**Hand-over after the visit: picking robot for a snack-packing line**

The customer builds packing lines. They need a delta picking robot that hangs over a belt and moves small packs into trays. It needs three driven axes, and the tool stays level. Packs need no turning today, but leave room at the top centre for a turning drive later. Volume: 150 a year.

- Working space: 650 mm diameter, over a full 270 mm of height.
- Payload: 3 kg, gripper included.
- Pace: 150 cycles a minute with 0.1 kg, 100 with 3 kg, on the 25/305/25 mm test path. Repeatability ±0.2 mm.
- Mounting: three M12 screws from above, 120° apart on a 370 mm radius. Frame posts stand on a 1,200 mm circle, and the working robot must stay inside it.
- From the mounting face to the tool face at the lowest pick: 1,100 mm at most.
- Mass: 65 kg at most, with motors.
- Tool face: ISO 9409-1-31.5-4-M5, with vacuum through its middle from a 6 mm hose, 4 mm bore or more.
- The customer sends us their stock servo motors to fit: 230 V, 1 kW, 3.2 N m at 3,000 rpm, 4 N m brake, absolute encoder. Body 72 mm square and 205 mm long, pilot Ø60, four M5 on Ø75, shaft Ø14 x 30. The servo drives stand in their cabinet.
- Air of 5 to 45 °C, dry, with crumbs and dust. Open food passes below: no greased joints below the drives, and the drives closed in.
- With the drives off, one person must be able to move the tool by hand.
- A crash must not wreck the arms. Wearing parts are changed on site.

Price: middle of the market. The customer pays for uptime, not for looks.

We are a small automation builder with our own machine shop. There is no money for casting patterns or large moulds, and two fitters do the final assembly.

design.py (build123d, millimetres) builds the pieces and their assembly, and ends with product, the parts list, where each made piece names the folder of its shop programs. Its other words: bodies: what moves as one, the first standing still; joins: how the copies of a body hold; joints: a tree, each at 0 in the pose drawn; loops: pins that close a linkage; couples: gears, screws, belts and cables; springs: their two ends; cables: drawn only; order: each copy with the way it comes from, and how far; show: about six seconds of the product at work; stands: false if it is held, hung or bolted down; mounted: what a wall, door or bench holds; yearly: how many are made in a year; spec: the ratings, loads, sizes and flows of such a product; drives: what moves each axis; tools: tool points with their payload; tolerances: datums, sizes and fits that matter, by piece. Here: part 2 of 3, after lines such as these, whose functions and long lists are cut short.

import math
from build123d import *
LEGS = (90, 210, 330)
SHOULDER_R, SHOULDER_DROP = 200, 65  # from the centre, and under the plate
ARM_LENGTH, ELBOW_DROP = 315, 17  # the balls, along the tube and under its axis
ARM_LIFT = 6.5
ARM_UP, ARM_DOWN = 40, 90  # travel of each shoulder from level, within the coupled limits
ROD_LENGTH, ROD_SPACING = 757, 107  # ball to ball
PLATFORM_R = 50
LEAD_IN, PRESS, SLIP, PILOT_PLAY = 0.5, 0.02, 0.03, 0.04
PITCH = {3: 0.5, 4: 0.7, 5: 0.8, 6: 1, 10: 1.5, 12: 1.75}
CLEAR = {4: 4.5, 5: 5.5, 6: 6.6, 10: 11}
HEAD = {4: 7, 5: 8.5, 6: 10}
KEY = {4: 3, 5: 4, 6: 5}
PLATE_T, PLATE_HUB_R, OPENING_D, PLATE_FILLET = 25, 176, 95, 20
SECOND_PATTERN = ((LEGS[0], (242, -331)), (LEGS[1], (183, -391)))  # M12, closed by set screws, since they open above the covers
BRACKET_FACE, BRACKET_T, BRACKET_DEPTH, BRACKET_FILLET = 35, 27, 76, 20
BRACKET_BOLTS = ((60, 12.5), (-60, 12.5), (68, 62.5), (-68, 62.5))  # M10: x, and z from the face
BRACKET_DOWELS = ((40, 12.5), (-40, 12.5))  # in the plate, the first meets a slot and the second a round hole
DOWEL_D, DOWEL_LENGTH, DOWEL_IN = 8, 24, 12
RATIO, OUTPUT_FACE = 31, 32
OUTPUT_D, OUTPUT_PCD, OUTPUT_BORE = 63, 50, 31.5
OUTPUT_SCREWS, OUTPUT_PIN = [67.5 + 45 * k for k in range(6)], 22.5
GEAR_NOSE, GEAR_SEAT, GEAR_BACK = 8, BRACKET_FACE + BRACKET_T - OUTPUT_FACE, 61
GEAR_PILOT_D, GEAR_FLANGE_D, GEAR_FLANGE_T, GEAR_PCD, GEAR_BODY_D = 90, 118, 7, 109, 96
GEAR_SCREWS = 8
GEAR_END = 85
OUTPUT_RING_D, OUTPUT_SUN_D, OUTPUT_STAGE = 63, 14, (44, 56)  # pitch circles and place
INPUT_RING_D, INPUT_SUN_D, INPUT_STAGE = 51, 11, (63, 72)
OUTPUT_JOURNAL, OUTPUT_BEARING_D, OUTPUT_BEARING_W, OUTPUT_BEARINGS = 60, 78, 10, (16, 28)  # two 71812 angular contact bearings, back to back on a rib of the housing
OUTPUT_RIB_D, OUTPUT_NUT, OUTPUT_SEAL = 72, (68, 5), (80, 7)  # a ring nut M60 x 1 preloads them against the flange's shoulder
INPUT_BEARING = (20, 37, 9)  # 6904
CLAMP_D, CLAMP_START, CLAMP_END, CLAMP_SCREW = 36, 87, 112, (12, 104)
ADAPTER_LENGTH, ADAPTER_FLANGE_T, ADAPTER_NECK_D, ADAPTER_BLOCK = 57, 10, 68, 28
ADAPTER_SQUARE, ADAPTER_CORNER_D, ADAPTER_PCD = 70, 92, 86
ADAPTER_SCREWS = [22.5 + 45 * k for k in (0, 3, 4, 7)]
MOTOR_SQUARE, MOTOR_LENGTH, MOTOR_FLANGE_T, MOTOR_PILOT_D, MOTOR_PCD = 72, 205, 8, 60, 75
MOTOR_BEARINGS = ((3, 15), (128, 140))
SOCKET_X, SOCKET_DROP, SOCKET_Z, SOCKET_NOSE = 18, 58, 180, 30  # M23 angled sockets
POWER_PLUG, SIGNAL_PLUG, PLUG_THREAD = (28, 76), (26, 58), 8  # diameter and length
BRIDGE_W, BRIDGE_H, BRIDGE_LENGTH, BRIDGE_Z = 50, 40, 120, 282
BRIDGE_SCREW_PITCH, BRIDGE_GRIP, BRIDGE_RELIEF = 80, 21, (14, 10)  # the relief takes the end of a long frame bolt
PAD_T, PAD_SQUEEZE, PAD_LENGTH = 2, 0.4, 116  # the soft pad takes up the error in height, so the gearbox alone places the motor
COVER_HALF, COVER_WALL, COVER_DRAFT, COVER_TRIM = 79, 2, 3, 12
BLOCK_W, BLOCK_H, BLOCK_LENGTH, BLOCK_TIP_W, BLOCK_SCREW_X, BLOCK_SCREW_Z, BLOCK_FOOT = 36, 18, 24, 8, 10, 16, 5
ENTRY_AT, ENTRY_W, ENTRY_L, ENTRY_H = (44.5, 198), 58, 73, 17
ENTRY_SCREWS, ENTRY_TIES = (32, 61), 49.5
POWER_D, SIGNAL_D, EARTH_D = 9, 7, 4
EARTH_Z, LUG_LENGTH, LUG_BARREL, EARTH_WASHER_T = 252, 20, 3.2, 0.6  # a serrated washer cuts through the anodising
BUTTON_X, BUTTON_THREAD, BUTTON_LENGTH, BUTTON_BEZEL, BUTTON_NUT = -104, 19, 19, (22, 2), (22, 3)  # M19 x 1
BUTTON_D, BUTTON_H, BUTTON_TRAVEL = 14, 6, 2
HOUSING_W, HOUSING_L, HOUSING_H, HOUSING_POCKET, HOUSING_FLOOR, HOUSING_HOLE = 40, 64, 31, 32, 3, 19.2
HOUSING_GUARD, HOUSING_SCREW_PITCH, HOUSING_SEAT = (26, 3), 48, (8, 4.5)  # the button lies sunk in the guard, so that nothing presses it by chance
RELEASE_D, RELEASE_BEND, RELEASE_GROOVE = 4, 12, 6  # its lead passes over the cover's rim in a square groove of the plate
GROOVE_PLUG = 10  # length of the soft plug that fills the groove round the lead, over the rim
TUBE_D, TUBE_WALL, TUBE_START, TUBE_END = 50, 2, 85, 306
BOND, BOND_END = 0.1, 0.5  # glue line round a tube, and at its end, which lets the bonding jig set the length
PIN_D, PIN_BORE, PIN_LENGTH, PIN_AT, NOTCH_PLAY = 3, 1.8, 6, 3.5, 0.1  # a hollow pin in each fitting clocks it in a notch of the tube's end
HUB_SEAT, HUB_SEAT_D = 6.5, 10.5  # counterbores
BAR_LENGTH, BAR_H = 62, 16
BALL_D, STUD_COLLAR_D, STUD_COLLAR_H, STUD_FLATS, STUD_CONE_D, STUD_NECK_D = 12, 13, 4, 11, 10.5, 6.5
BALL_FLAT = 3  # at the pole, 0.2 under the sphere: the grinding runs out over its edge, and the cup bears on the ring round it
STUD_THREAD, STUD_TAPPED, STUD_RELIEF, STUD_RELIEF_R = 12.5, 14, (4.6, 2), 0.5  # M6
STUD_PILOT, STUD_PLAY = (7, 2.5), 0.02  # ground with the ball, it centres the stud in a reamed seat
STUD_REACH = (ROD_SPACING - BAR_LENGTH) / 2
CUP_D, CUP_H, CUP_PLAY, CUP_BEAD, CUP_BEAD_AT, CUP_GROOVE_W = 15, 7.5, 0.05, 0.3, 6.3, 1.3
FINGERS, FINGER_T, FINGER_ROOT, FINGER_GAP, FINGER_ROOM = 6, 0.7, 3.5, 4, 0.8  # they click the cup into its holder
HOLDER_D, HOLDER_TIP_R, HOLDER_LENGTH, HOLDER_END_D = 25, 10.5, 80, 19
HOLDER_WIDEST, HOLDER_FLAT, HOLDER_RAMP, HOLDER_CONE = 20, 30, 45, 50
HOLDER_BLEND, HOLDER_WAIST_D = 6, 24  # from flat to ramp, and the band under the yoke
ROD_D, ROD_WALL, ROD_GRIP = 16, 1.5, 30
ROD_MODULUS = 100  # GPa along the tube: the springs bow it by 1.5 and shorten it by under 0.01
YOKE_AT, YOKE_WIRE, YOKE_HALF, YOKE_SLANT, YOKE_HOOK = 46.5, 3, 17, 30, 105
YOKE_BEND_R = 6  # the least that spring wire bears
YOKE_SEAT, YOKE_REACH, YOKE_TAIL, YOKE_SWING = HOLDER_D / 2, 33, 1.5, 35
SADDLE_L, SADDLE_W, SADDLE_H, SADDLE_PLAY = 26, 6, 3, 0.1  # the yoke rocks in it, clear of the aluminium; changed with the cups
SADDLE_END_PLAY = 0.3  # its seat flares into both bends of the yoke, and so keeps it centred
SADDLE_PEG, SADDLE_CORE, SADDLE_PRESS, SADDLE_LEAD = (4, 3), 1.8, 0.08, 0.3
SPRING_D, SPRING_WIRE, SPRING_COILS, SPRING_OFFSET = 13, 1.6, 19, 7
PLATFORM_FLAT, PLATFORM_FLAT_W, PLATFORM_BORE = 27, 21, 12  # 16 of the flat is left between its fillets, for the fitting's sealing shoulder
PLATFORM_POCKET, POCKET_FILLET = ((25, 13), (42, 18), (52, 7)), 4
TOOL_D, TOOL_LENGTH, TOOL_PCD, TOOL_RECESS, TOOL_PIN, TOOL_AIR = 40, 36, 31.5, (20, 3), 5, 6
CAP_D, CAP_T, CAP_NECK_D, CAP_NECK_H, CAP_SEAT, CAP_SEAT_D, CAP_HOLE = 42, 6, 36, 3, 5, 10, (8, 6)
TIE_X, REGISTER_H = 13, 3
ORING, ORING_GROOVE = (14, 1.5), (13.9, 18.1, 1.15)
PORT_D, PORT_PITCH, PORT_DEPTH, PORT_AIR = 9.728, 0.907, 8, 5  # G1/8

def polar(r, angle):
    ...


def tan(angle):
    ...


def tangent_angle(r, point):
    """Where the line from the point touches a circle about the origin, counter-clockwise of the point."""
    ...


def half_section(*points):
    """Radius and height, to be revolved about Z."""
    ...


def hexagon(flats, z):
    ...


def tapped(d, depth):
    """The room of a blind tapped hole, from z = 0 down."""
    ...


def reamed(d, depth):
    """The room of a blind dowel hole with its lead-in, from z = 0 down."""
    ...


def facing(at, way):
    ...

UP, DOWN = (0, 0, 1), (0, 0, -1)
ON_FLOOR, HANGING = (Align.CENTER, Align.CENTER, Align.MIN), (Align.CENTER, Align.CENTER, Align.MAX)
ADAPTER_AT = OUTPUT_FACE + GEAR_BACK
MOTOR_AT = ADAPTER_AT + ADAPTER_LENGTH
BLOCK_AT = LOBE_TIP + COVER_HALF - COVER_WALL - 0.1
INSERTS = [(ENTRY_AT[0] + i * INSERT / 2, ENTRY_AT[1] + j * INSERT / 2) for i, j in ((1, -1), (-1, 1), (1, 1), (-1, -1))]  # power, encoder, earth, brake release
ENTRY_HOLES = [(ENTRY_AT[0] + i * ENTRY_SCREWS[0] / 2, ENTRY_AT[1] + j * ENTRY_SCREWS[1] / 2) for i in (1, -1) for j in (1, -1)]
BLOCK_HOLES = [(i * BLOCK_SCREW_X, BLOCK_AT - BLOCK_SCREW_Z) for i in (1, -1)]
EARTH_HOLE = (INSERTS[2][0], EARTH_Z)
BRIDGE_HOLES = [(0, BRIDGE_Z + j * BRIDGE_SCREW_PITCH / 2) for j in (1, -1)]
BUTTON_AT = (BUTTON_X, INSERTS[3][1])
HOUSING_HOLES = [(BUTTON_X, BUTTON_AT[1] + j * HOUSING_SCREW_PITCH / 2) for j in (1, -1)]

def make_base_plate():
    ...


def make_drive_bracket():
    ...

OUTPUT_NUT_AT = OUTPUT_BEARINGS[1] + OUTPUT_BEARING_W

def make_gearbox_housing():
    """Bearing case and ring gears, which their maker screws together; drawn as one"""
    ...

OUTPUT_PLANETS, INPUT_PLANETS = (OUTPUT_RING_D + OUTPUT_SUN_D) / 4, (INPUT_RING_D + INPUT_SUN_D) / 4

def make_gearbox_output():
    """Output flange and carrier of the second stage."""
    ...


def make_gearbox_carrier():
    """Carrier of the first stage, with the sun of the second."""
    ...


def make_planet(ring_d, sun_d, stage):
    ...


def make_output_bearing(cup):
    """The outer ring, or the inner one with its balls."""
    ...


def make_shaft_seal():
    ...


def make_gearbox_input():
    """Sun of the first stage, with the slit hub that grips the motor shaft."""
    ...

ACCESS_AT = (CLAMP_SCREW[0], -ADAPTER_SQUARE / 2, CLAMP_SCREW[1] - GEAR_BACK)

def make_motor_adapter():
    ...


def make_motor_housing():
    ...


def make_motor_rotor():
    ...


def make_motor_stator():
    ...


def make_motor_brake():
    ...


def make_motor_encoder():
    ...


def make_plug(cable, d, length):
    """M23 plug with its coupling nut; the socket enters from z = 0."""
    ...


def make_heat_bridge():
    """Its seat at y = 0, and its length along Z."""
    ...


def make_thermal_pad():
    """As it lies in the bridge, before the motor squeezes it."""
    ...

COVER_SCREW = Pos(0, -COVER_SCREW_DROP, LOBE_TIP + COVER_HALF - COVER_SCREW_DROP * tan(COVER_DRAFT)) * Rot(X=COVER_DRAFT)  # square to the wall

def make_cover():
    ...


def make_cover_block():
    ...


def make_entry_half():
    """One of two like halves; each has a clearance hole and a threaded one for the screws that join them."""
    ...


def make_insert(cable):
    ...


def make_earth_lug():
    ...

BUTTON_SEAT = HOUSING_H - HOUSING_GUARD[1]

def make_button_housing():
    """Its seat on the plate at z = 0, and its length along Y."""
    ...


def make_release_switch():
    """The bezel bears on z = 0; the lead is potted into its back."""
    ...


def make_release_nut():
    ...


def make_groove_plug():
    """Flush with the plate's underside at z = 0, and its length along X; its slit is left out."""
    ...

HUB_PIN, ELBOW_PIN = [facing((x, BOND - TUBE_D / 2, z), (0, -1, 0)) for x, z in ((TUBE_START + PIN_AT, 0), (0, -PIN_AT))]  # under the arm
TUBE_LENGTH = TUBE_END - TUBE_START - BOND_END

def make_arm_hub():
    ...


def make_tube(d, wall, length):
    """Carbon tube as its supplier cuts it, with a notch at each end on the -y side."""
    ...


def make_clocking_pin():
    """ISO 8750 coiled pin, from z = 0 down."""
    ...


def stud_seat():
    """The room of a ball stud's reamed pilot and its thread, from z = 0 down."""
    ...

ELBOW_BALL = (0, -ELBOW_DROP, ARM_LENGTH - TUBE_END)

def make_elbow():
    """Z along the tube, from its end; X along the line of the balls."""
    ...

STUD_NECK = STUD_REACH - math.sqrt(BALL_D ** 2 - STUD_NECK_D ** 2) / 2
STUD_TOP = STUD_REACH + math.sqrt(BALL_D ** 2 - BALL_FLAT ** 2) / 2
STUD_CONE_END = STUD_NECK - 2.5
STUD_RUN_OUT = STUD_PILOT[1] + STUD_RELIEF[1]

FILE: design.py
def make_ball_stud():
    relief, collar, neck = STUD_RELIEF[0] / 2, STUD_COLLAR_D / 2, STUD_NECK_D / 2
    pilot, step = (STUD_PILOT[0] - STUD_PLAY) / 2, STUD_PILOT[1]
    with BuildPart() as stud:
        with BuildSketch(Plane.XZ) as section:
            with BuildLine():
                Polyline((BALL_FLAT / 2, STUD_TOP), (0, STUD_TOP), (0, -STUD_THREAD), (2.3, -STUD_THREAD), (3, 0.7 - STUD_THREAD), (3, -STUD_RUN_OUT), (relief, -STUD_RUN_OUT), (relief, -step),
                         (pilot - 0.3, -step), (pilot, 0.3 - step), (pilot, 0), (collar, 0), (collar, STUD_COLLAR_H), (STUD_CONE_D / 2, STUD_COLLAR_H + collar - STUD_CONE_D / 2), (neck, STUD_CONE_END), (neck, STUD_NECK))
                ThreePointArc((neck, STUD_NECK), (BALL_D / 2, STUD_REACH), (BALL_FLAT / 2, STUD_TOP))
            make_face()
            fillet([v for v in section.vertices() if (abs(v.X - relief) < 0.01 and v.Y > -STUD_THREAD / 2) or math.hypot(v.X - pilot, v.Y) < 0.01], STUD_RELIEF_R)
        revolve(axis=Axis.Z)
        with Locations((0, STUD_FLATS / 2 + 2), (0, -STUD_FLATS / 2 - 2)):
            Box(STUD_COLLAR_D, 4, 2 * STUD_COLLAR_H, align=ON_FLOOR, mode=Mode.SUBTRACT)
    return stud.part


def cup_blank():
    """Open toward -z, with the ball's centre at the origin; a light press in the holder."""
    r, seat = (CUP_D + PRESS) / 2, BALL_D / 2 + CUP_PLAY
    with BuildPart() as blank:
        with BuildSketch(Plane.XZ):
            with BuildLine():
                Polyline((seat, 0), (r, 0), (r, CUP_BEAD_AT - CUP_BEAD), (r + CUP_BEAD, CUP_BEAD_AT), (r - 0.2, CUP_H), (0, CUP_H), (0, seat))
                RadiusArc((0, seat), (seat, 0), seat)
            make_face()
        revolve(axis=Axis.Z)
    return blank.part


def make_cup():
    finger = CUP_D / 2 - FINGER_T
    dome = finger - FINGER_ROOM
    with BuildPart() as cup:
        add(cup_blank())
        with BuildSketch(Plane.XZ) as room:
            Polygon((dome, FINGER_ROOT), (finger, FINGER_ROOT), (finger + 0.05, CUP_H - 0.2), (CUP_D, CUP_H - 0.2), (CUP_D, CUP_H), (dome - 2.5, CUP_H), (dome - 0.1, FINGER_ROOT + 1), align=None)
            fillet(room.vertices().group_by(Axis.Y)[0], 0.3)
        revolve(axis=Axis.Z, mode=Mode.SUBTRACT)
        with Locations((0, 0, FINGER_ROOT)), PolarLocations(finger - FINGER_ROOM / 2 - 0.3, FINGERS):
            Box(CUP_D / 2, FINGER_GAP, CUP_H, align=(Align.MIN, Align.CENTER, Align.MIN), mode=Mode.SUBTRACT)
    return cup.part


def holder_outline():
    """The holder seen along the cup's axis: it narrows to a round tip."""
    side, tip = polar(HOLDER_TIP_R, 90 - tangent_angle(HOLDER_TIP_R, (HOLDER_WIDEST, HOLDER_D / 2)))
    with BuildSketch(Plane.YZ) as sketch:
        with BuildLine():
            Polyline((-side, tip), (-HOLDER_D / 2, HOLDER_WIDEST), (-HOLDER_D, HOLDER_WIDEST), (-HOLDER_D, -HOLDER_D), (HOLDER_D, -HOLDER_D), (HOLDER_D, HOLDER_WIDEST), (HOLDER_D / 2, HOLDER_WIDEST), (side, tip))
            ThreePointArc((side, tip), (0, -HOLDER_TIP_R), (-side, tip))
        make_face()
    return sketch.sketch


ROD_START = HOLDER_LENGTH - ROD_GRIP + BOND_END
HOLDER_PIN = facing((LEAD_IN - HOLDER_D / 2, 0, HOLDER_LENGTH - ROD_GRIP + PIN_AT), (-1, 0, 0))


SLOT_W = SADDLE_W + SADDLE_PLAY


def holder_scoop():
    """What is cut away on the cup's side: a flat that blends into a ramp."""
    with BuildSketch(Plane.XZ) as sketch:
        Polygon((0, -HOLDER_D), (0, HOLDER_FLAT), (-HOLDER_D, HOLDER_FLAT + HOLDER_D / tan(HOLDER_RAMP)), (-HOLDER_D, -HOLDER_D), align=None)
        fillet(sketch.vertices().sort_by_distance((0, HOLDER_FLAT))[0], HOLDER_BLEND)
    return sketch.sketch


def make_cup_holder():
    """Z along the rod from the ball's centre; the cup opens toward -x."""
    r, bore, floor = HOLDER_D / 2, ROD_D / 2 + BOND, HOLDER_LENGTH - ROD_GRIP
    with BuildPart() as holder:
        revolve(half_section((0, -HOLDER_TIP_R - 1), (r, -HOLDER_TIP_R - 1), (r, HOLDER_CONE), (HOLDER_END_D / 2, HOLDER_LENGTH), (bore + 0.3, HOLDER_LENGTH), (bore, HOLDER_LENGTH - 0.3),
                             (bore, floor), (0, floor)), Axis.Z)
        extrude(holder_outline(), HOLDER_D, both=True, mode=Mode.SUBTRACT)
        extrude(holder_scoop(), HOLDER_D, both=True, mode=Mode.SUBTRACT)
        with Locations(facing((0, 0, 0), (1, 0, 0))):
            Cylinder(CUP_D / 2, CUP_H, align=ON_FLOOR, mode=Mode.SUBTRACT)
            Cone(CUP_D / 2 + 0.4, CUP_D / 2, 0.4, align=ON_FLOOR, mode=Mode.SUBTRACT)
            Cylinder(1.5, HOLDER_D, align=ON_FLOOR, mode=Mode.SUBTRACT)  # M3: a screw jacks the cup out
            with Locations((0, 0, CUP_BEAD_AT - CUP_BEAD)):
                Cylinder(CUP_D / 2 + CUP_BEAD + 0.1, CUP_GROOVE_W, align=ON_FLOOR, mode=Mode.SUBTRACT)
        with Locations(HOLDER_PIN):  # the pin's bore lets the air out in bonding, and is then filled with glue
            Hole(PIN_D / 2, PIN_LENGTH)
        with BuildSketch(Plane.XY.offset(YOKE_AT)):
            Circle(HOLDER_D)
            Circle(HOLDER_WAIST_D / 2, mode=Mode.SUBTRACT)
            with Locations((YOKE_SEAT - SADDLE_H, 0)):  # the saddle's slot
                Rectangle(SADDLE_H, HOLDER_D, align=(Align.MIN, Align.CENTER))
        extrude(amount=SLOT_W / 2, both=True, mode=Mode.SUBTRACT)
        with Locations(facing((YOKE_SEAT - SADDLE_H, 0, YOKE_AT), (1, 0, 0))):  # for its peg
            Hole(SADDLE_PEG[0] / 2, SADDLE_PEG[1] + LEAD_IN)
            Cone(SADDLE_PEG[0] / 2, SADDLE_PEG[0] / 2 + SADDLE_LEAD, SADDLE_LEAD, align=HANGING, mode=Mode.SUBTRACT)
    return holder.part


def make_yoke_saddle():
    """Its top at z = 0, and its length along Y. The seat is the room that the yoke's back and bends sweep as they rock."""
    seat, straight = (YOKE_WIRE + SADDLE_PLAY) / 2, YOKE_HALF - YOKE_BEND_R - SADDLE_END_PLAY
    flare = YOKE_BEND_R - seat
    with BuildPart() as saddle:
        Box(SADDLE_W, SADDLE_L, SADDLE_H, align=HANGING)
        with BuildSketch():
            Rectangle(YOKE_BEND_R, 2 * (straight + flare), align=(Align.MIN, Align.CENTER))
            with Locations((YOKE_BEND_R, 0)):
                SlotCenterToCenter(2 * straight, 2 * flare, rotation=90, mode=Mode.SUBTRACT)
            Rectangle(2 * YOKE_BEND_R, SADDLE_L + 1, mode=Mode.INTERSECT)
        revolve(axis=Axis.Y, mode=Mode.SUBTRACT)
        with Locations((0, 0, -SADDLE_H)):
            Cylinder((SADDLE_PEG[0] + SADDLE_PRESS) / 2, SADDLE_PEG[1], align=HANGING)
        chamfer(saddle.edges().group_by(Axis.Z)[0], SADDLE_LEAD)
        with Locations((0, 0, -SADDLE_H)):
            Cylinder(SADDLE_CORE / 2, SADDLE_PEG[1], align=HANGING, mode=Mode.SUBTRACT)
    return saddle.part


def yoke_moves():
    """Straights and bends from the middle of the back to one end."""
    r, slant = YOKE_BEND_R, math.radians(YOKE_SLANT)
    diagonal = (YOKE_HALF - SPRING_OFFSET - r) / math.sin(slant)
    leg = YOKE_REACH - 2 * r - diagonal * math.cos(slant)
    return ((YOKE_HALF - r, 90), (leg, YOKE_SLANT), (diagonal, YOKE_HOOK), (YOKE_TAIL, 0))


def yoke_path():
    with BuildLine() as path:
        at, way = Vector(0, 0), Vector(0, 1)
        for straight, bend in yoke_moves():
            at = Line(at, at + way * straight) @ 1
            if bend:
                arc = JernArc(at, way, YOKE_BEND_R, bend)
                at, way = arc @ 1, arc % 1
        mirror(about=Plane.XZ)
    return path.wire()


def make_yoke():
    """The back lies along Y at the origin, the two hooks toward -x."""
    path = yoke_path()
    with BuildPart() as yoke:
        with BuildSketch(Plane(origin=path @ 0, z_dir=path % 0)):
            Circle(YOKE_WIRE / 2)
        sweep(path=path)
    return yoke.part


SPRING_LENGTH = ROD_SPACING + 2 * (YOKE_SEAT - YOKE_REACH) + YOKE_WIRE + SPRING_WIRE  # between the wire's centres in its loops


def make_spring():
    return make_ring(SPRING_D - 2 * SPRING_WIRE, SPRING_D, SPRING_LENGTH)  # the envelope of its coils and loops


def platform_outline():
    inner, outer = PLATFORM_R - BAR_H / 2, PLATFORM_R + BAR_H / 2
    root = Vector(PLATFORM_FLAT, -PLATFORM_FLAT_W / 2).rotate(Axis.Z, 60)
    side = [(outer, BAR_LENGTH / 2), (inner, BAR_LENGTH / 2), (root.X, root.Y)]
    wing = [(x, -y) for x, y in reversed(side)] + side
    with BuildSketch() as sketch:
        Polygon(*[Vector(p).rotate(Axis.Z, leg) for leg in LEGS for p in wing], align=None)
        fillet([v for v in sketch.vertices() if math.hypot(v.X, v.Y) < inner], POCKET_FILLET)
    return sketch.sketch


def platform_pocket():
    with BuildSketch() as sketch:
        Polygon(*[(x, -y) for x, y in PLATFORM_POCKET], *reversed(PLATFORM_POCKET), align=None)
        fillet(sketch.vertices(), POCKET_FILLET)
    return sketch.sketch


def make_platform():
    top = BAR_H / 2
    with BuildPart() as platform:
        with BuildSketch():
            add(platform_outline())
            with PolarLocations(0, 3, start_angle=LEGS[0]):
                add(platform_pocket(), mode=Mode.SUBTRACT)
            with GridLocations(2 * TIE_X, 0, 2, 1):
                Circle(CLEAR[5] / 2, mode=Mode.SUBTRACT)
        extrude(amount=top, both=True)
        bore = PLATFORM_BORE / 2
        revolve(half_section((0, -top), (bore + 0.3, -top), (bore, 0.3 - top), (bore, top - 0.3), (bore + 0.3, top), (0, top)), Axis.Z, mode=Mode.SUBTRACT)
        with Locations(facing((0, TIE_X, -top), DOWN)):
            add(reamed(4, 6), mode=Mode.SUBTRACT)
        with PolarLocations(0, 3, start_angle=LEGS[0]):
            with Locations(*[facing((PLATFORM_R, j * BAR_LENGTH / 2, 0), (0, j, 0)) for j in (1, -1)]):
                add(stud_seat(), mode=Mode.SUBTRACT)
        with Locations(facing((0, -PLATFORM_FLAT, 0), (0, -1, 0))):
            Hole(PORT_D / 2, PORT_DEPTH)
            Hole(4.4, PORT_DEPTH + 2)
            Hole(PORT_AIR / 2, PLATFORM_FLAT)
    return platform.part


def register(bore):
    """Spigot and O-ring groove of a piece that seats on the platform at z = 0, from the bore outward."""
    r, (inner, outer, depth) = PLATFORM_BORE / 2 - 0.02, ORING_GROOVE
    return (bore / 2, REGISTER_H), (r - 0.3, REGISTER_H), (r, REGISTER_H - 0.3), (r, 0), (inner / 2, 0), (inner / 2, -depth), (outer / 2, -depth), (outer / 2, 0)


def make_tool_flange():
    r, (recess, depth) = TOOL_D / 2, TOOL_RECESS
    with BuildPart() as flange:
        revolve(half_section(*register(TOOL_AIR), (r, 0), (r, LEAD_IN - TOOL_LENGTH), (r - LEAD_IN, -TOOL_LENGTH), (recess / 2 + LEAD_IN, -TOOL_LENGTH), (recess / 2, LEAD_IN - TOOL_LENGTH),
                             (recess / 2, depth - TOOL_LENGTH), (TOOL_AIR / 2, depth - TOOL_LENGTH)), Axis.Z)
        with GridLocations(2 * TIE_X, 0, 2, 1):
            add(tapped(5, 12), mode=Mode.SUBTRACT)
        with Locations((0, TIE_X)):
            add(reamed(4 - PRESS, 7), mode=Mode.SUBTRACT)
        with Locations(*[facing((*polar(TOOL_PCD / 2, 90 * k), -TOOL_LENGTH), DOWN) for k in range(4)]):
            add(tapped(5, 10), mode=Mode.SUBTRACT)
        with Locations(facing((*polar(TOOL_PCD / 2, 45), -TOOL_LENGTH), DOWN)):
            add(reamed(TOOL_PIN, 6), mode=Mode.SUBTRACT)
    return flange.part


CAP_H = CAP_T + CAP_NECK_H


def make_platform_cap():
    r, neck = CAP_D / 2, CAP_NECK_D / 2
    with BuildPart() as cap:
        revolve(half_section(*register(0), (neck, 0), (neck, -CAP_NECK_H), (r, -CAP_NECK_H), (r, LEAD_IN - CAP_H), (r - LEAD_IN, -CAP_H), (0, -CAP_H)), Axis.Z)
        with Locations(facing((0, 0, -CAP_H), DOWN)):
            Hole(CAP_HOLE[0] / 2, CAP_HOLE[1])
        with Locations(*[facing((i * TIE_X, 0, -CAP_H), DOWN) for i in (1, -1)]):
            CounterBoreHole(CLEAR[5] / 2, CAP_SEAT_D / 2, CAP_SEAT)
    return cap.part


FITTING_LENGTH = 18  # short, so that the user's 6 mm hose turns up on R18 before it comes between the holders, and is tied to a rod from there


def make_air_fitting():
    with BuildPart() as fitting:
        revolve(half_section((2.5, -6), (PORT_D / 2, -6), (PORT_D / 2, 0), (6, 0), (6, FITTING_LENGTH), (4, FITTING_LENGTH), (4, FITTING_LENGTH - 5), (3, FITTING_LENGTH - 5), (3, 5), (2.5, 5)), Axis.Z)
        with BuildSketch():
            RegularPolygon(6.5, 6, major_radius=False)
            Circle(5, mode=Mode.SUBTRACT)
        extrude(amount=7)
    return fitting.part


def make_release_ring():
    with BuildPart() as collet:
        revolve(half_section((3, -5), (4, -5), (4, 1), (6.5, 1), (6.5, 3), (3, 3)), Axis.Z)
    return collet.part


def shank(d, length):
    tip = min(0.12 * d, 0.6)
    return (0, -length), (d / 2 - tip, -length), (d / 2, tip - length), (d / 2, 0)


def make_cap_screw(d, length):
    with BuildPart() as screw:
        revolve(half_section(*shank(d, length), (HEAD[d] / 2, 0), (HEAD[d] / 2, 0.9 * d), (0.45 * HEAD[d], d), (0, d)), Axis.Z)
        extrude(hexagon(KEY[d], d), -0.55 * d, mode=Mode.SUBTRACT)
    return screw.part


def make_hex_bolt():
    with BuildPart() as bolt:
        extrude(hexagon(16, 0), 6.4)
        revolve(half_section((0, 0), (8, 0), (9.7, 1), (9.7, 5.4), (8, 6.4), (0, 6.4)), Axis.Z, mode=Mode.INTERSECT)
        revolve(half_section(*shank(10, 45), (0, 0)), Axis.Z)
    return bolt.part


def make_button_screw():
    with BuildPart() as screw:
        revolve(half_section(*shank(6, 16), (5.25, 0), (5.25, 0.5), (4.75, 1.3), (3.7, 2.4), (2.1, 3.3), (0, 3.3)), Axis.Z)
        extrude(hexagon(4, 3.3), -2, mode=Mode.SUBTRACT)
    return screw.part


def make_screw_plug():
    """DIN 908 M10 x 1."""
    with BuildPart() as plug:
        revolve(half_section(*shank(10, 8), (7, 0), (7, 3), (0, 3)), Axis.Z)
        extrude(hexagon(5, 3), -5, mode=Mode.SUBTRACT)
    return plug.part


def make_set_screw():
    """ISO 4026 M12 x 16."""
    with BuildPart() as screw:
        revolve(half_section(*shank(12, 16), (0, 0)), Axis.Z)
        extrude(hexagon(6, 0), -8, mode=Mode.SUBTRACT)
    return screw.part


def make_ring(bore, d, height):
    with BuildPart() as ring:
        Cylinder(d / 2, height, align=ON_FLOOR)
        Hole(bore / 2)
    return ring.part


def make_dowel(d, length):
    with BuildPart() as dowel:
        Cylinder(d / 2, length, align=ON_FLOOR)
        chamfer(dowel.edges().filter_by(GeomType.CIRCLE), d / 10)
    return dowel.part


def make_o_ring():
    with BuildPart() as seal:
        Torus(sum(ORING) / 2, ORING[1] / 2)
    return seal.part


# Places
ELBOW_AT = Vector(ARM_LENGTH, -ELBOW_DROP).rotate(Axis.Z, ARM_LIFT) + Vector(SHOULDER_R, 0)  # radius, and height over the shoulder
ROD_LEAN = math.degrees(math.asin((ELBOW_AT.X - PLATFORM_R) / ROD_LENGTH))
PLATFORM_Z = TOOL_LENGTH + BAR_H / 2
ELBOW_Z = PLATFORM_Z + ROD_LENGTH * math.cos(math.radians(ROD_LEAN))
SHOULDER_Z = ELBOW_Z - ELBOW_AT.Y
PLATE_TOP = SHOULDER_Z + SHOULDER_DROP + PLATE_T
PLATFORM = Pos(Z=PLATFORM_Z)
DRIVES = [Rot(Z=leg) * Pos(SHOULDER_R, 0, SHOULDER_Z) * Rot(X=90) for leg in LEGS]
ARMS = [drive * Rot(Z=ARM_LIFT) for drive in DRIVES]
PAIRS = [Rot(Z=leg) * Plane((ELBOW_AT.X, 0, ELBOW_Z), (0, 1, 0), Vector(0, 0, -1).rotate(Axis.Y, ROD_LEAN)).location for leg in LEGS]
RODS = [pair * Rot(Z=turn) * Pos(X=ROD_SPACING / 2) for pair in PAIRS for turn in (0, 180)]
HOLDERS = [rod * end for rod in RODS for end in (Pos(), Pos(Z=ROD_LENGTH) * Rot(X=180))]
YOKES = [holder * Pos(YOKE_SEAT, 0, YOKE_AT) for holder in HOLDERS]
SPRINGS = [pair * Pos(-SPRING_LENGTH / 2, j * SPRING_OFFSET, z) * Rot(Y=90) for pair in PAIRS for z in (YOKE_AT, ROD_LENGTH - YOKE_AT) for j in (1, -1)]
STUDS = [holder * Pos(X=-STUD_REACH) * Rot(Y=90) for holder in HOLDERS]
ENTRIES = [drive * Pos(ENTRY_AT[0], SHOULDER_DROP + PLATE_T, ENTRY_AT[1]) * Rot(X=-90) for drive in DRIVES]
HALVES = [entry * Rot(Z=turn) for entry in ENTRIES for turn in (0, 180)]
PORT = PLATFORM * Pos(Y=-PLATFORM_FLAT) * Rot(X=90)


def above(drive, at, lift=0):
    """On the plate's top, at a drive's x and z."""
    return drive * Pos(at[0], SHOULDER_DROP + PLATE_T + lift, at[1]) * Rot(X=-90)


def below(drive, at, drop=0):
    """On the plate's underside, at a drive's x and z."""
    return drive * Pos(at[0], SHOULDER_DROP - drop, at[1]) * Rot(X=90)


BRIDGES = [drive * Pos(0, SHOULDER_DROP, BRIDGE_Z) for drive in DRIVES]
BUTTON = below(DRIVES[0], BUTTON_AT, BUTTON_SEAT)


def plug_place(drive, side):
    return drive * Pos(side * SOCKET_X, -SOCKET_DROP, MOTOR_AT + SOCKET_Z - SOCKET_NOSE + PLUG_THREAD) * Rot(X=180)


if __name__ == "__main__":
    bracket, adapter, cover, block = make_drive_bracket(), make_motor_adapter(), make_cover(), make_cover_block()
    gear_housing, gear_output, gear_input = make_gearbox_housing(), make_gearbox_output(), make_gearbox_input()
    gear_carrier, shaft_seal, bearing_cup, bearing_cone = make_gearbox_carrier(), make_shaft_seal(), make_output_bearing(True), make_output_bearing(False)
    output_planet, input_planet = make_planet(OUTPUT_RING_D, OUTPUT_SUN_D, OUTPUT_STAGE), make_planet(INPUT_RING_D, INPUT_SUN_D, INPUT_STAGE)
    input_outer, input_inner = make_ring(26.2, *INPUT_BEARING[1:]), make_ring(INPUT_BEARING[0], 26.1, INPUT_BEARING[2])
    motor_outer, motor_inner = make_ring(24.5, 40, 12), make_ring(17, 24.4, 12)
    stator, brake, encoder = make_motor_stator(), make_motor_brake(), make_motor_encoder()
    bearing_nut, bearing_places = make_ring(OUTPUT_JOURNAL, *OUTPUT_NUT), (Pos(Z=OUTPUT_FACE + OUTPUT_BEARINGS[0]), Pos(Z=OUTPUT_FACE + OUTPUT_NUT_AT) * Rot(X=180))
    input_place = Pos(Z=OUTPUT_FACE + GEAR_END - INPUT_BEARING[2] - 1)
    motor_housing, motor_rotor, power_plug, signal_plug = make_motor_housing(), make_motor_rotor(), make_plug(POWER_D, *POWER_PLUG), make_plug(SIGNAL_D, *SIGNAL_PLUG)
    entry_half, bridge, pad = make_entry_half(), make_heat_bridge(), make_thermal_pad()
    power_insert, signal_insert, blind_insert = make_insert(POWER_D), make_insert(SIGNAL_D), make_insert(0)
    hub, tube, elbow, stud = make_arm_hub(), make_tube(TUBE_D, TUBE_WALL, TUBE_LENGTH), make_elbow(), make_ball_stud()
    pin, saddle = make_clocking_pin(), make_yoke_saddle()
    rod, holder, cup, yoke, spring = make_tube(ROD_D, ROD_WALL, ROD_LENGTH - 2 * ROD_START), make_cup_holder(), make_cup(), make_yoke(), make_spring()
    bolt, washer, dowel, hub_dowel = make_hex_bolt(), make_ring(10.5, 20, 2), make_dowel(DOWEL_D, DOWEL_LENGTH), make_dowel(6, 16)
    m4x12, m4x20, m4x35, m5x16, m5x30, m6x35 = [make_cap_screw(*size) for size in ((4, 12), (4, 20), (4, 35), (5, 16), (5, 30), (6, 35))]
    button, cover_washer, access_plug, o_ring, set_screw = make_button_screw(), make_ring(6.4, 12, 1.6), make_screw_plug(), make_o_ring(), make_set_screw()
    washer_places = [d * Pos(Y=SHOULDER_DROP) * COVER_SCREW * Pos(Z=0.2) for d in DRIVES]  # the formed wall may be 0.2 over size
    assembly = Compound(children=[
        Location((0, 0, PLATE_TOP)) * make_base_plate(),  # Base plate-1
        *[Rot(Z=leg) * Pos(*at, PLATE_TOP - 1) * set_screw for leg, at in SECOND_PATTERN],  # Hole plug, thread lock
        *[d * Pos(Z=BRACKET_FACE) * bracket for d in DRIVES],  # Drive bracket
        *[below(d, (x, BRACKET_FACE + z), DOWEL_IN - DOWEL_LENGTH) * dowel for d in DRIVES for x, z in BRACKET_DOWELS],  # Bracket dowel
        *[above(d, (x, BRACKET_FACE + z)) * washer for d in DRIVES for x, z in BRACKET_BOLTS],  # Bracket washer
        *[above(d, (x, BRACKET_FACE + z), 2) * bolt for d in DRIVES for x, z in BRACKET_BOLTS],  # Bracket bolt, thread lock
        *[d * Pos(Z=OUTPUT_FACE) * gear_housing for d in DRIVES],  # Gearbox housing
        *[a * Pos(Z=OUTPUT_FACE) * gear_output for a in ARMS],  # Gearbox output flange
        *[d * Pos(Z=OUTPUT_FACE) * gear_input for d in DRIVES],  # Gearbox input shaft
        *[d * Pos(Z=OUTPUT_FACE + GEAR_NOSE) * shaft_seal for d in DRIVES],  # Output shaft seal
        *[d * place * bearing_cup for d in DRIVES for place in bearing_places],  # Output bearing cup
        *[d * place * bearing_cone for d in DRIVES for place in bearing_places],  # Output bearing cone
        *[a * Pos(Z=OUTPUT_FACE + OUTPUT_NUT_AT) * bearing_nut for a in ARMS],  # Output bearing nut
        *[a * Pos(*polar(OUTPUT_PLANETS, 90 * k), OUTPUT_FACE + OUTPUT_STAGE[0]) * output_planet for a in ARMS for k in range(4)],  # Second stage planet
        *[d * Pos(Z=OUTPUT_FACE) * gear_carrier for d in DRIVES],  # First stage carrier
        *[d * Pos(*polar(INPUT_PLANETS, 120 * k), OUTPUT_FACE + INPUT_STAGE[0]) * input_planet for d in DRIVES for k in range(3)],  # First stage planet
        *[d * input_place * input_outer for d in DRIVES],  # Input bearing outer ring
        *[d * input_place * input_inner for d in DRIVES],  # Input bearing inner ring
        *[d * Pos(*polar(GEAR_PCD / 2, 360 / GEAR_SCREWS * k), OUTPUT_FACE + GEAR_SEAT + GEAR_FLANGE_T) * m5x16 for d in DRIVES for k in range(GEAR_SCREWS)],  # Gearbox screw, thread lock
        *[d * Pos(Z=ADAPTER_AT) * adapter for d in DRIVES],  # Motor adapter
        *[d * Pos(*polar(ADAPTER_PCD / 2, a), ADAPTER_AT + ADAPTER_FLANGE_T) * m5x16 for d in DRIVES for a in ADAPTER_SCREWS],  # Adapter screw, thread lock
        *[d * Pos(Z=MOTOR_AT) * motor_housing for d in DRIVES],  # Motor housing
        *[d * Pos(Z=MOTOR_AT) * motor_rotor for d in DRIVES],  # Motor rotor
        *[d * Pos(Z=MOTOR_AT) * stator for d in DRIVES],  # Motor stator
        *[d * Pos(Z=MOTOR_AT + z) * motor_outer for d in DRIVES for z, _ in MOTOR_BEARINGS],  # Motor bearing outer ring
        *[d * Pos(Z=MOTOR_AT + z) * motor_inner for d in DRIVES for z, _ in MOTOR_BEARINGS],  # Motor bearing inner ring
        *[d * Pos(Z=MOTOR_AT) * brake for d in DRIVES],  # Motor brake
        *[d * Pos(Z=MOTOR_AT) * encoder for d in DRIVES],  # Motor encoder
        *[d * Pos(*polar(MOTOR_PCD / 2, 45 + 90 * k), MOTOR_AT + MOTOR_FLANGE_T) * m5x16 for d in DRIVES for k in range(4)],  # Motor screw, thread lock
        *[d * Pos(CLAMP_SCREW[0], -6, OUTPUT_FACE + CLAMP_SCREW[1]) * Rot(X=90) * m5x16 for d in DRIVES],  # Clamp screw
        *[d * Pos(Z=ADAPTER_AT) * Pos(ACCESS_AT) * Rot(X=90) * access_plug for d in DRIVES],  # Access plug
        *[plug_place(d, 1) * power_plug for d in DRIVES],  # Power plug
        *[plug_place(d, -1) * signal_plug for d in DRIVES],  # Encoder plug
        *[place * bridge for place in BRIDGES],  # Heat bridge
        *[below(d, at, BRIDGE_GRIP) * m5x30 for d in DRIVES for at in BRIDGE_HOLES],  # Bridge screw, thread lock
        *[place * pad for place in BRIDGES],  # Thermal pad
        below(DRIVES[0], BUTTON_AT) * make_button_housing(),  # Button housing-1
        BUTTON * make_release_switch(),  # Brake release switch-1
        BUTTON * Pos(Z=BUTTON_BEZEL[1] - BUTTON_H) * make_dowel(BUTTON_D, BUTTON_H),  # Brake release button-1
        BUTTON * Pos(Z=-HOUSING_FLOOR) * make_release_nut(),  # Switch nut-1
        *[below(DRIVES[0], at, HOUSING_H - HOUSING_SEAT[1]) * m4x35 for at in HOUSING_HOLES],  # Housing screw, thread lock
        below(DRIVES[0], (1 - COVER_HALF, BUTTON_AT[1])) * make_groove_plug(),  # Groove plug-1
        below(DRIVES[0], EARTH_HOLE) * make_ring(5.3, 10, EARTH_WASHER_T),  # Earth washer-1
        below(DRIVES[0], EARTH_HOLE, EARTH_WASHER_T) * Rot(Z=-90) * make_earth_lug(),  # Earth lug-1
        below(DRIVES[0], EARTH_HOLE, EARTH_WASHER_T + 1) * make_cap_screw(5, 10),  # Earth screw-1
        *[h * entry_half for h in HALVES],  # Entry frame half
        *[h * Pos(ENTRY_W / 2 - 5, ENTRY_TIES / 2, ENTRY_H / 2 - 1) * Rot(Y=90) * m4x35 for h in HALVES],  # Entry frame tie screw
        *[above(d, at, ENTRY_H - 4.5) * m4x20 for d in DRIVES for at in ENTRY_HOLES],  # Entry frame screw
        *[above(d, INSERTS[0]) * power_insert for d in DRIVES],  # Power grommet
        *[above(d, INSERTS[1]) * signal_insert for d in DRIVES],  # Encoder grommet
        above(DRIVES[0], INSERTS[2]) * make_insert(EARTH_D),  # Earth grommet-1
        above(DRIVES[0], INSERTS[3]) * make_insert(RELEASE_D),  # Release grommet-1
        *[above(d, at) * blind_insert for d in DRIVES[1:] for at in INSERTS[2:]],  # Blind grommet
        *[d * Pos(0, SHOULDER_DROP, BLOCK_AT) * block for d in DRIVES],  # Cover block
        *[below(d, at, BLOCK_FOOT) * m4x12 for d in DRIVES for at in BLOCK_HOLES],  # Block screw
        *[d * Pos(Y=SHOULDER_DROP) * cover for d in DRIVES[:2]],  # White cover
        DRIVES[2] * Pos(Y=SHOULDER_DROP) * cover,  # Clear cover-1
        *[place * cover_washer for place in washer_places],  # Cover washer
        *[place * Pos(Z=1.6) * button for place in washer_places],  # Cover screw, nylon patch
        *[a * hub for a in ARMS],  # Arm hub
        *[a * Pos(*polar(OUTPUT_PCD / 2, OUTPUT_PIN), OUTPUT_FACE - 10) * hub_dowel for a in ARMS],  # Hub dowel
        *[a * Pos(*polar(OUTPUT_PCD / 2, s), HUB_SEAT) * Rot(X=180) * m6x35 for a in ARMS for s in OUTPUT_SCREWS],  # Hub screw, thread lock
        *[a * Pos(X=TUBE_START) * Rot(Y=90) * tube for a in ARMS],  # Upper arm tube
        *[a * Pos(X=TUBE_END) * Rot(Y=90) * elbow for a in ARMS],  # Elbow
        *[a * place * pin for a in ARMS for place in (HUB_PIN, Pos(X=TUBE_END) * Rot(Y=90) * ELBOW_PIN)],  # Arm pin
        *[place * stud for place in STUDS],  # Ball stud, thread lock

        *[place * Pos(Z=ROD_START) * Rot(Z=-90) * rod for place in RODS],  # Forearm rod
        *[place * holder for place in HOLDERS],  # Cup holder
        *[place * HOLDER_PIN * pin for place in HOLDERS],  # Holder pin
        *[place * Rot(Y=90) * saddle for place in YOKES],  # Yoke saddle
        *[place * Rot(Y=90) * cup for place in HOLDERS],  # Ball cup
        *[place * yoke for place in YOKES],  # Spring yoke
        *[place * spring for place in SPRINGS],  # Tension spring
        PLATFORM * make_platform(),  # Platform-1
        PLATFORM * Pos(Z=-BAR_H / 2) * make_tool_flange(),  # Tool flange-1
        PLATFORM * Pos(0, TIE_X, -BAR_H / 2 - 7) * make_dowel(4, 12),  # Flange dowel-1
        PLATFORM * Pos(Z=BAR_H / 2) * Rot(X=180) * make_platform_cap(),  # Platform cap-1
        *[PLATFORM * Pos(Z=k * (BAR_H + ORING_GROOVE[2]) / 2) * o_ring for k in (-1, 1)],  # Vacuum seal
        *[PLATFORM * Pos(i * TIE_X, 0, BAR_H / 2 + CAP_H - CAP_SEAT) * m5x30 for i in (1, -1)],  # Flange screw, thread lock
        PORT * make_air_fitting(),  # Air fitting-1
        PORT * Pos(Z=FITTING_LENGTH) * make_release_ring(),  # Release ring-1
    ])


def point(place, x=0, y=0, z=0):
    return [round(v, 3) for v in (place * Pos(x, y, z)).position]


def way(place, x, y, z):
    return [round(v, 5) for v in ((place * Pos(x, y, z)).position - place.position).normalized()]


def share(name, k, each=1):
    """The copies of the k-th leg, rod or joint, where each has so many."""
    return [f"{name}-{k * each + i + 1}" for i in range(each)]


def one(name, k):
    return f"{name}-{k + 1}"


def put(copies, place, direction, travel):
    return {"put": [copies] if isinstance(copies, str) else copies, "from": way(place, *direction), "travel": travel}


def made(name, material, finish, **more):
    return {name: {"folder": name.split(",")[0].lower().replace(" ", "_"), "material": material, "finish": finish, **more}}


def bought(name, what, finish, material, grams, **more):
    return {name: {"bought": what, "finish": finish, "material": material, "grams": grams, **more}}


def thread(d, start, end, male=False, pitch=None):
    return {"male": male, "d": d, "pitch": pitch or PITCH[d], "from": list(start), "to": list(end)}


ANODISED, STEEL, BLACK_PLASTIC, BLUE = "#3c3c3e anodised aluminium", "stainless steel", "#303032 plastic", "#2828d2 paint"
AL6061, AL7075 = "aluminium 6061-T6", "aluminium 7075-T6"
GEARBOX = "planetary gearbox 31:1, two stages, flange output on a preloaded pair of angular contact ball bearings, 143 N m peak, 1 arcmin"
MOTOR = "AC servo motor 230 V 1000 W, 3.2 N m at 3000 rpm, with 24 V holding brake 4 N m, absolute encoder for 100 C, and temperature sensors in winding and encoder"
SWITCH = f"momentary pushbutton {BUTTON_THREAD} mm with its nut, normally open, 24 V 3 A, IP67, potted two-core lead with a keyed plug"
ENTRY = "split cable entry frame 73 x 58 for four grommets"
COILED_PIN = f"coiled spring pin ISO 8750 {PIN_D} x {PIN_LENGTH}"
FITTING = "push-in fitting G1/8 for 6 mm hose"
GEAR_PARTS = {"Gearbox housing": 1, "Output shaft seal": 1, "Output bearing cup": 2, "Input bearing outer ring": 1, "Gearbox output flange": 1, "Output bearing cone": 2, "Output bearing nut": 1,
              "Second stage planet": 4, "First stage carrier": 1, "First stage planet": 3, "Gearbox input shaft": 1, "Input bearing inner ring": 1}
MOTOR_PARTS = {"Motor housing": 1, "Motor stator": 1, "Motor brake": 1, "Motor encoder": 1, "Motor bearing outer ring": 2, "Motor rotor": 1, "Motor bearing inner ring": 2}
HARD_SCREWS = ("Hub screw", "Gearbox screw", "Clamp screw")  # class 12.9, zinc flake: their friction carries the torque; the others are A2-70
COVERS = ("White cover-1", "White cover-2", "Clear cover-1")
GROMMETS = [[one("Power grommet", k), one("Encoder grommet", k), *(share("Blind grommet", k - 1, 2) if k else ("Earth grommet-1", "Release grommet-1"))] for k in range(3)]
SEAT_THREAD = (STUD_PILOT[1] + 1, STUD_TAPPED)
WORLD, RAISED = Pos(), ARM_LIFT + math.degrees(math.atan2(-ELBOW_DROP, ARM_LENGTH))

pieces = {
    **made("Base plate", AL6061, ANODISED), **made("Drive bracket", AL6061, ANODISED), **made("Motor adapter", AL6061, "aluminium"), **made("Cover block", AL6061, "aluminium"),
    **made("Heat bridge", AL6061, "aluminium"), **made("Button housing", AL6061, ANODISED),
    "White cover": {"folder": "cover", "material": "PC", "finish": "white plastic"}, "Clear cover": {"folder": "cover", "material": "PC", "finish": "clear"},
    **made("Arm hub", AL7075, ANODISED), **made("Elbow", AL7075, ANODISED, threads=[thread(6, *[(i * (BAR_LENGTH / 2 - deep), *ELBOW_BALL[1:]) for deep in SEAT_THREAD]) for i in (1, -1)]),
    **made("Ball stud, thread lock", "stainless steel 420", STEEL, threads=[thread(6, (0, 0, -STUD_RUN_OUT), (0, 0, -STUD_THREAD), True)]),
    **made("Cup holder", AL6061, ANODISED), **made("Ball cup", "acetal (POM)", "#6a5a9c plastic"), **made("Yoke saddle", "acetal (POM)", BLACK_PLASTIC),
    **made("Spring yoke", "stainless spring steel 301", STEEL), **made("Tension spring", "stainless spring steel 301", STEEL),
    **made("Platform", AL7075, "#a4a4a6 anodised aluminium", threads=[thread(6, *[point(Rot(Z=leg), PLATFORM_R, j * (BAR_LENGTH / 2 - deep)) for deep in SEAT_THREAD]) for leg in LEGS for j in (1, -1)]),
    **made("Tool flange", AL6061, ANODISED), **made("Platform cap", AL6061, "aluminium"),
    **bought("Upper arm tube", f"carbon fibre tube {TUBE_D} x {TUBE_WALL} x {TUBE_LENGTH:g}, ends notched in line", "#38383a paint", "carbon fibre", 103),
    **bought("Forearm rod", f"carbon fibre tube {ROD_D} x {ROD_WALL} x {ROD_LENGTH - 2 * ROD_START:g}, lengthwise plies under a woven skin, {ROD_MODULUS} GPa, ends notched in line", "#161616 paint", "carbon fibre", 70),
    **bought("Arm pin", COILED_PIN, "blackened steel", STEEL, 0.2), **bought("Holder pin", COILED_PIN, "blackened steel", STEEL, 0.2),
    **bought("Gearbox housing", GEARBOX, BLUE, "steel", 1490, threads=[thread(5, (*polar(ADAPTER_PCD / 2, a), GEAR_BACK), (*polar(ADAPTER_PCD / 2, a), GEAR_BACK - 10)) for a in ADAPTER_SCREWS]),
    **bought("Gearbox output flange", GEARBOX, "steel", "steel", 950, threads=[thread(6, (*polar(OUTPUT_PCD / 2, a), 0), (*polar(OUTPUT_PCD / 2, a), 12)) for a in OUTPUT_SCREWS]
             + [thread(OUTPUT_JOURNAL, (0, 0, OUTPUT_STAGE[0]), (0, 0, OUTPUT_NUT_AT - 1), True, 1)]),
    **bought("Output bearing nut", GEARBOX, "steel", "steel", 32, threads=[thread(OUTPUT_JOURNAL, (0, 0, 0), (0, 0, OUTPUT_NUT[1]), pitch=1)]),
    **bought("Gearbox input shaft", GEARBOX, "steel", "steel", 200, threads=[thread(5, (CLAMP_SCREW[0], 0.75, CLAMP_SCREW[1]), (CLAMP_SCREW[0], 12, CLAMP_SCREW[1]))]),
    **bought("Output shaft seal", GEARBOX, "black rubber", "rubber FKM", 20), **bought("Output bearing cup", GEARBOX, "steel", "steel", 48),
    **bought("Output bearing cone", GEARBOX, "steel", "steel", 55), **bought("Second stage planet", GEARBOX, "steel", "steel", 39),
    **bought("First stage carrier", GEARBOX, "steel", "steel", 105), **bought("First stage planet", GEARBOX, "steel", "steel", 18),
    **bought("Input bearing outer ring", GEARBOX, "steel", "steel", 24), **bought("Input bearing inner ring", GEARBOX, "steel", "steel", 13),
    **bought("Motor housing", MOTOR, "#2a2a2c paint", "aluminium", 1150, threads=[thread(23, (i * SOCKET_X, -SOCKET_DROP, SOCKET_Z - SOCKET_NOSE), (i * SOCKET_X, -SOCKET_DROP, SOCKET_Z - SOCKET_NOSE + 12), True, 1) for i in (1, -1)]),
    **bought("Motor stator", MOTOR, "copper", "steel", 1200), **bought("Motor rotor", MOTOR, "steel", "steel", 900),
    **bought("Motor brake", MOTOR, "blackened steel", "steel", 480), **bought("Motor encoder", MOTOR, BLACK_PLASTIC, "plastic", 90),
    **bought("Motor bearing outer ring", MOTOR, "steel", "steel", 44), **bought("Motor bearing inner ring", MOTOR, "steel", "steel", 21),
    **bought("Power plug", "M23 power and brake plug, keyed, 8 poles, 30 A", "nickel", "zinc", 110, threads=[thread(23, (0, 0, 0), (0, 0, PLUG_THREAD), pitch=1)]),
    **bought("Encoder plug", "M23 signal plug, keyed, 12 poles", "nickel", "zinc", 100, threads=[thread(23, (0, 0, 0), (0, 0, PLUG_THREAD), pitch=1)]),
    **bought("Thermal pad", f"soft silicone thermal gap pad {PAD_LENGTH} x 54 x {PAD_T}, 3 W/mK, adhesive on one side", "#8c9cb4 plastic", "silicone", 36),
    **bought("Brake release switch", SWITCH, STEEL, STEEL, 14, threads=[thread(BUTTON_THREAD, (0, 0, 0), (0, 0, -BUTTON_LENGTH), True, 1)]), **bought("Brake release button", SWITCH, STEEL, STEEL, 3),
    **bought("Switch nut", SWITCH, "nickel", "brass", 3, threads=[thread(BUTTON_THREAD, (0, 0, 0), (0, 0, -BUTTON_NUT[1]), pitch=1)]),
    **bought("Earth lug", "ring terminal M5 for 2.5 mm2", "tin", "copper", 2), **bought("Earth washer", "serrated lock washer DIN 6798 A 5.3", STEEL, STEEL, 0.3),
    **bought("Entry frame half", ENTRY, "#58585a plastic", "PA6-GF30", 22, threads=[thread(4, (0, -ENTRY_TIES / 2, ENTRY_H / 2 - 1), (ENTRY_W / 2 - 5, -ENTRY_TIES / 2, ENTRY_H / 2 - 1))]),
    **bought("Power grommet", f"slit grommet 21 x 21 for a {POWER_D} mm cable", "#8c8c8c plastic", "TPE", 7), **bought("Encoder grommet", f"slit grommet 21 x 21 for a {SIGNAL_D} mm cable", "#8c8c8c plastic", "TPE", 7),
    **bought("Earth grommet", f"slit grommet 21 x 21 for a {EARTH_D} mm cable", "#8c8c8c plastic", "TPE", 8), **bought("Blind grommet", "blind grommet 21 x 21", "#8c8c8c plastic", "TPE", 8),
    **bought("Release grommet", f"slit grommet 21 x 21 for a {RELEASE_D} mm cable", "#8c8c8c plastic", "TPE", 8),
    **bought("Access plug", "screw plug DIN 908 M10x1", "zinc steel", "steel", 7, threads=[thread(10, (0, 0, 0), (0, 0, -8), True, 1)]),
    **bought("Hole plug, thread lock", "set screw ISO 4026 M12 x 16", STEEL, STEEL, 12, threads=[thread(12, (0, 0, 0), (0, 0, -16), True)]),
    **bought("Groove plug", f"slit silicone plug {GROOVE_PLUG} x {RELEASE_GROOVE} x {RELEASE_GROOVE} for a {RELEASE_D} mm cable", "black rubber", "silicone", 0.3),
    **bought("Air fitting", FITTING, "nickel", "brass", 12, threads=[thread(PORT_D, (0, 0, 0), (0, 0, -6), True, PORT_PITCH)]), **bought("Release ring", FITTING, "#3c3cdc plastic", "acetal (POM)", 1),
    **{name: {"bought": size, "finish": "zinc steel" if name.startswith(HARD_SCREWS) else STEEL} for name, size in {
        "Bracket dowel": "ISO2338 8x24", "Bracket washer": "ISO7089 M10", "Bracket bolt, thread lock": "ISO4017 M10x45", "Gearbox screw, thread lock": "ISO4762 M5x16", "Adapter screw, thread lock": "ISO4762 M5x16",
        "Motor screw, thread lock": "ISO4762 M5x16", "Clamp screw": "ISO4762 M5x16", "Earth screw": "ISO4762 M5x10", "Bridge screw, thread lock": "ISO4762 M5x30", "Housing screw, thread lock": "ISO4762 M4x35",
        "Entry frame tie screw": "ISO4762 M4x35", "Entry frame screw": "ISO4762 M4x20", "Block screw": "ISO4762 M4x12", "Cover washer": "ISO7089 M6", "Cover screw, nylon patch": "ISO7380 M6x16",
        "Hub dowel": "ISO2338 6x16", "Hub screw, thread lock": "ISO4762 M6x35", "Flange dowel": "ISO2338 4x12", "Flange screw, thread lock": "ISO4762 M5x30"}.items()},
    "Vacuum seal": {"bought": "ORING 14x1.5", "material": "rubber NBR"},
}

bodies = {"base": ["Base plate-1"], "platform": ["Platform-1", "Tool flange-1", "Flange dowel-1", "Platform cap-1", "Air fitting-1", "Release ring-1", *share("Vacuum seal", 0, 2), *share("Flange screw, thread lock", 0, 2)]}
joins, joints, loops, couples, drives, springs, cables, order = [["Flange dowel-1", "Tool flange-1", "press"], ["Groove plug-1", "Base plate-1", "glue"]], [], [], [], [], [], [], [{"put": ["Base plate-1"]}]

bodies["release button"] = ["Brake release button-1"]
joints.append({"name": "brake release", "type": "slide", "on": "base", "moves": "release button", "at": point(BUTTON), "axis": list(UP), "range": [0, BUTTON_TRAVEL], "holds_by": "hand"})
order += [{"group": "brake release", "steps": [{"put": ["Button housing-1"]}, put(["Brake release switch-1", "Brake release button-1"], WORLD, DOWN, 30), put("Switch nut-1", WORLD, UP, 30)]},
          put("@brake release", WORLD, DOWN, 20), put(share("Housing screw, thread lock", 0, 2), WORLD, DOWN, 45),
          put("Groove plug-1", WORLD, DOWN, 20), put(share("Hole plug, thread lock", 0, 2), WORLD, UP, 20)]

for k, (drive, arm) in enumerate(zip(DRIVES, ARMS)):
    n, studs = k + 1, [one("Ball stud, thread lock", 4 * k + i) for i in (0, 2)]
    hub, elbow, tube, pins, halves = one("Arm hub", k), one("Elbow", k), one("Upper arm tube", k), share("Arm pin", k, 2), share("Entry frame half", k, 2)
    bodies[f"upper arm {n}"] = [hub, tube, elbow, one("Hub dowel", k), *studs, *share("Hub screw, thread lock", k, 6), one("Gearbox output flange", k), *share("Output bearing cone", k, 2),
                                one("Output bearing nut", k), *share("Second stage planet", k, 4), *pins]
    bodies[f"carrier {n}"] = [one("First stage carrier", k), *share("First stage planet", k, 3)]
    bodies[f"rotor {n}"] = [one("Motor rotor", k), *share("Motor bearing inner ring", k, 2), one("Gearbox input shaft", k), one("Input bearing inner ring", k), one("Clamp screw", k)]
    joins += [[tube, hub, "glue"], [tube, elbow, "glue"], [pins[0], hub, "press"], [pins[1], elbow, "press"], [one("Hub dowel", k), hub, "press"],
              [one("Gearbox input shaft", k), one("Motor rotor", k), "clamp"], [one("Thermal pad", k), one("Heat bridge", k), "glue"],
              *[[dowel, one("Drive bracket", k), "press"] for dowel in share("Bracket dowel", k, 2)]]
    hinge = {"type": "hinge", "on": "base", "axis": way(drive, 0, 0, -1)}  # a positive angle lowers the arm
    joints += [{"name": f"shoulder {n}", **hinge, "moves": f"upper arm {n}", "at": point(drive, z=OUTPUT_FACE + GEAR_SEAT), "range": [round(RAISED - ARM_UP, 1), round(RAISED + ARM_DOWN, 1)]},
               {"name": f"carrier {n}", **hinge, "moves": f"carrier {n}", "at": point(drive, z=OUTPUT_FACE + OUTPUT_STAGE[1])},
               {"name": f"motor {n}", **hinge, "moves": f"rotor {n}", "at": point(drive, z=MOTOR_AT)}]
    couples += [{"follows": f"carrier {n}", "drive": f"shoulder {n}", "ratio": 1 + OUTPUT_RING_D / OUTPUT_SUN_D, "between": [one("First stage carrier", k), one("Second stage planet", 4 * k)], "unit": True},
                {"follows": f"motor {n}", "drive": f"shoulder {n}", "ratio": RATIO, "between": [one("Gearbox input shaft", k), one("Gearbox output flange", k)], "unit": True}]
    drives.append({"joint": f"shoulder {n}", "by": [one("Motor stator", k), one("Motor rotor", k)], "rated": 93, "peak": 143, "speed": 580, "brake": True})  # the peak is the gearbox's; the servo drives are capped at 80, to keep the cups seated
    # The clamp screw goes in loose, and is tightened through the access hole once the motor is on.
    # The heat bridge goes on with thermal paste, and the bracket's bolts draw the motor up into its pad.
    # The plugs come on their cables, and each entry frame is closed round these; the order leaves the cables out
    # Once a cover is screwed on, soft silicone is pressed into the gap all round its rim; it is cut to take the cover off
    order += [
        {"group": f"drive {n}", "steps": [
            {"put": [one("Drive bracket", k)]}, put(share("Bracket dowel", k, 2), drive, (0, 1, 0), 30),
            put([c for name, each in GEAR_PARTS.items() for c in share(name, k, each)], drive, (0, 0, 1), 90), put(share("Gearbox screw, thread lock", k, GEAR_SCREWS), drive, (0, 0, 1), 90),
            put(one("Clamp screw", k), drive, (0, -1, 0), 40), put(one("Motor adapter", k), drive, (0, 0, 1), 70), put(share("Adapter screw, thread lock", k, 4), drive, (0, 0, 1), 70),
            put([c for name, each in MOTOR_PARTS.items() for c in share(name, k, each)], drive, (0, 0, 1), 50), put(share("Motor screw, thread lock", k, 4), drive, (0, 0, 1), 220),
            put(one("Access plug", k), drive, (0, -1, 0), 20), put([one("Power plug", k), one("Encoder plug", k)], drive, (0, 0, -1), 12)]},
        put([one("Cover block", k)] + ["Earth washer-1"] * (k == 0), WORLD, DOWN, 40), *[put("Earth lug-1", WORLD, DOWN, 40)] * (k == 0),
        put(share("Block screw", k, 2) + ["Earth screw-1"] * (k == 0), WORLD, DOWN, 40),
        put(one("Heat bridge", k), WORLD, DOWN, 40), put(share("Bridge screw, thread lock", k, 2), WORLD, DOWN, 50), put(one("Thermal pad", k), WORLD, DOWN, 30),
        put(f"@drive {n}", WORLD, DOWN, 60), put(share("Bracket washer", k, 4), WORLD, UP, 20), put(share("Bracket bolt, thread lock", k, 4), WORLD, UP, 60),
        {"group": f"entry {n}", "steps": [{"put": [halves[0]]}, *[put(GROMMETS[k][i], ENTRIES[k], (-1, 0, 0), 50) for i in (0, 2, 1, 3)], put(halves[1], ENTRIES[k], (-1, 0, 0), 40),
                                          *[put(one("Entry frame tie screw", 2 * k + i), HALVES[2 * k + i], (1, 0, 0), 60) for i in (0, 1)]]},
        put(f"@entry {n}", WORLD, UP, 30), put(share("Entry frame screw", k, 4), WORLD, UP, 40),
        {"group": f"elbow {n}", "steps": [{"put": [elbow]}, put(pins[1], arm, (0, -1, 0), 10), put(studs[0], arm, (0, 0, -1), 20), put(studs[1], arm, (0, 0, 1), 20)]},
        # The arm cures in a jig that takes the hub by pilot, face and dowel, and both balls in vees: length within 0.05, ball line parallel to the shoulder axis within 0.05 over the pair
        {"group": f"arm {n}", "steps": [{"put": [hub]}, put(one("Hub dowel", k), arm, (0, 0, 1), 20), put(pins[0], arm, (0, -1, 0), 10), put(tube, arm, (1, 0, 0), 50), put(f"@elbow {n}", arm, (1, 0, 0), 50)]},
        put(f"@arm {n}", arm, (0, 0, -1), 20), put(share("Hub screw, thread lock", k, 6), arm, (0, 0, -1), 45),
        {"put": [COVERS[k]], "path": [[6 * v for v in way(drive, 0, 0, 1)], [0, 0, -200]]},
        put(one("Cover washer", k), drive * COVER_SCREW, UP, 10), put(one("Cover screw, nylon patch", k), drive * COVER_SCREW, UP, 25)]

order.append({"group": "platform", "steps": [
    {"put": ["Tool flange-1"]}, put("Flange dowel-1", WORLD, UP, 20), put("Vacuum seal-1", WORLD, UP, 20), put("Platform-1", WORLD, UP, 30), put("Vacuum seal-2", WORLD, UP, 20),
    put("Platform cap-1", WORLD, UP, 20), put(share("Flange screw, thread lock", 0, 2), WORLD, UP, 40),
    *[put(one("Ball stud, thread lock", 2 * r + 1), RODS[r], (1, 0, 0), 14) for r in range(6)], put(["Air fitting-1", "Release ring-1"], PORT, UP, 20)]})

# The rods cure on one fixture, between master balls and with both flats on its table: ball to ball within 0.05, and the two of a pair within 0.03
TOUCH = math.degrees(math.atan2(SPRING_OFFSET, YOKE_AT) + math.asin((TUBE_D / 2 - ELBOW_DROP + SPRING_D / 2) / math.hypot(YOKE_AT, SPRING_OFFSET)))  # the fold at which a spring would meet the tube
FOLD = 90 - ROD_LEAN - ARM_LIFT
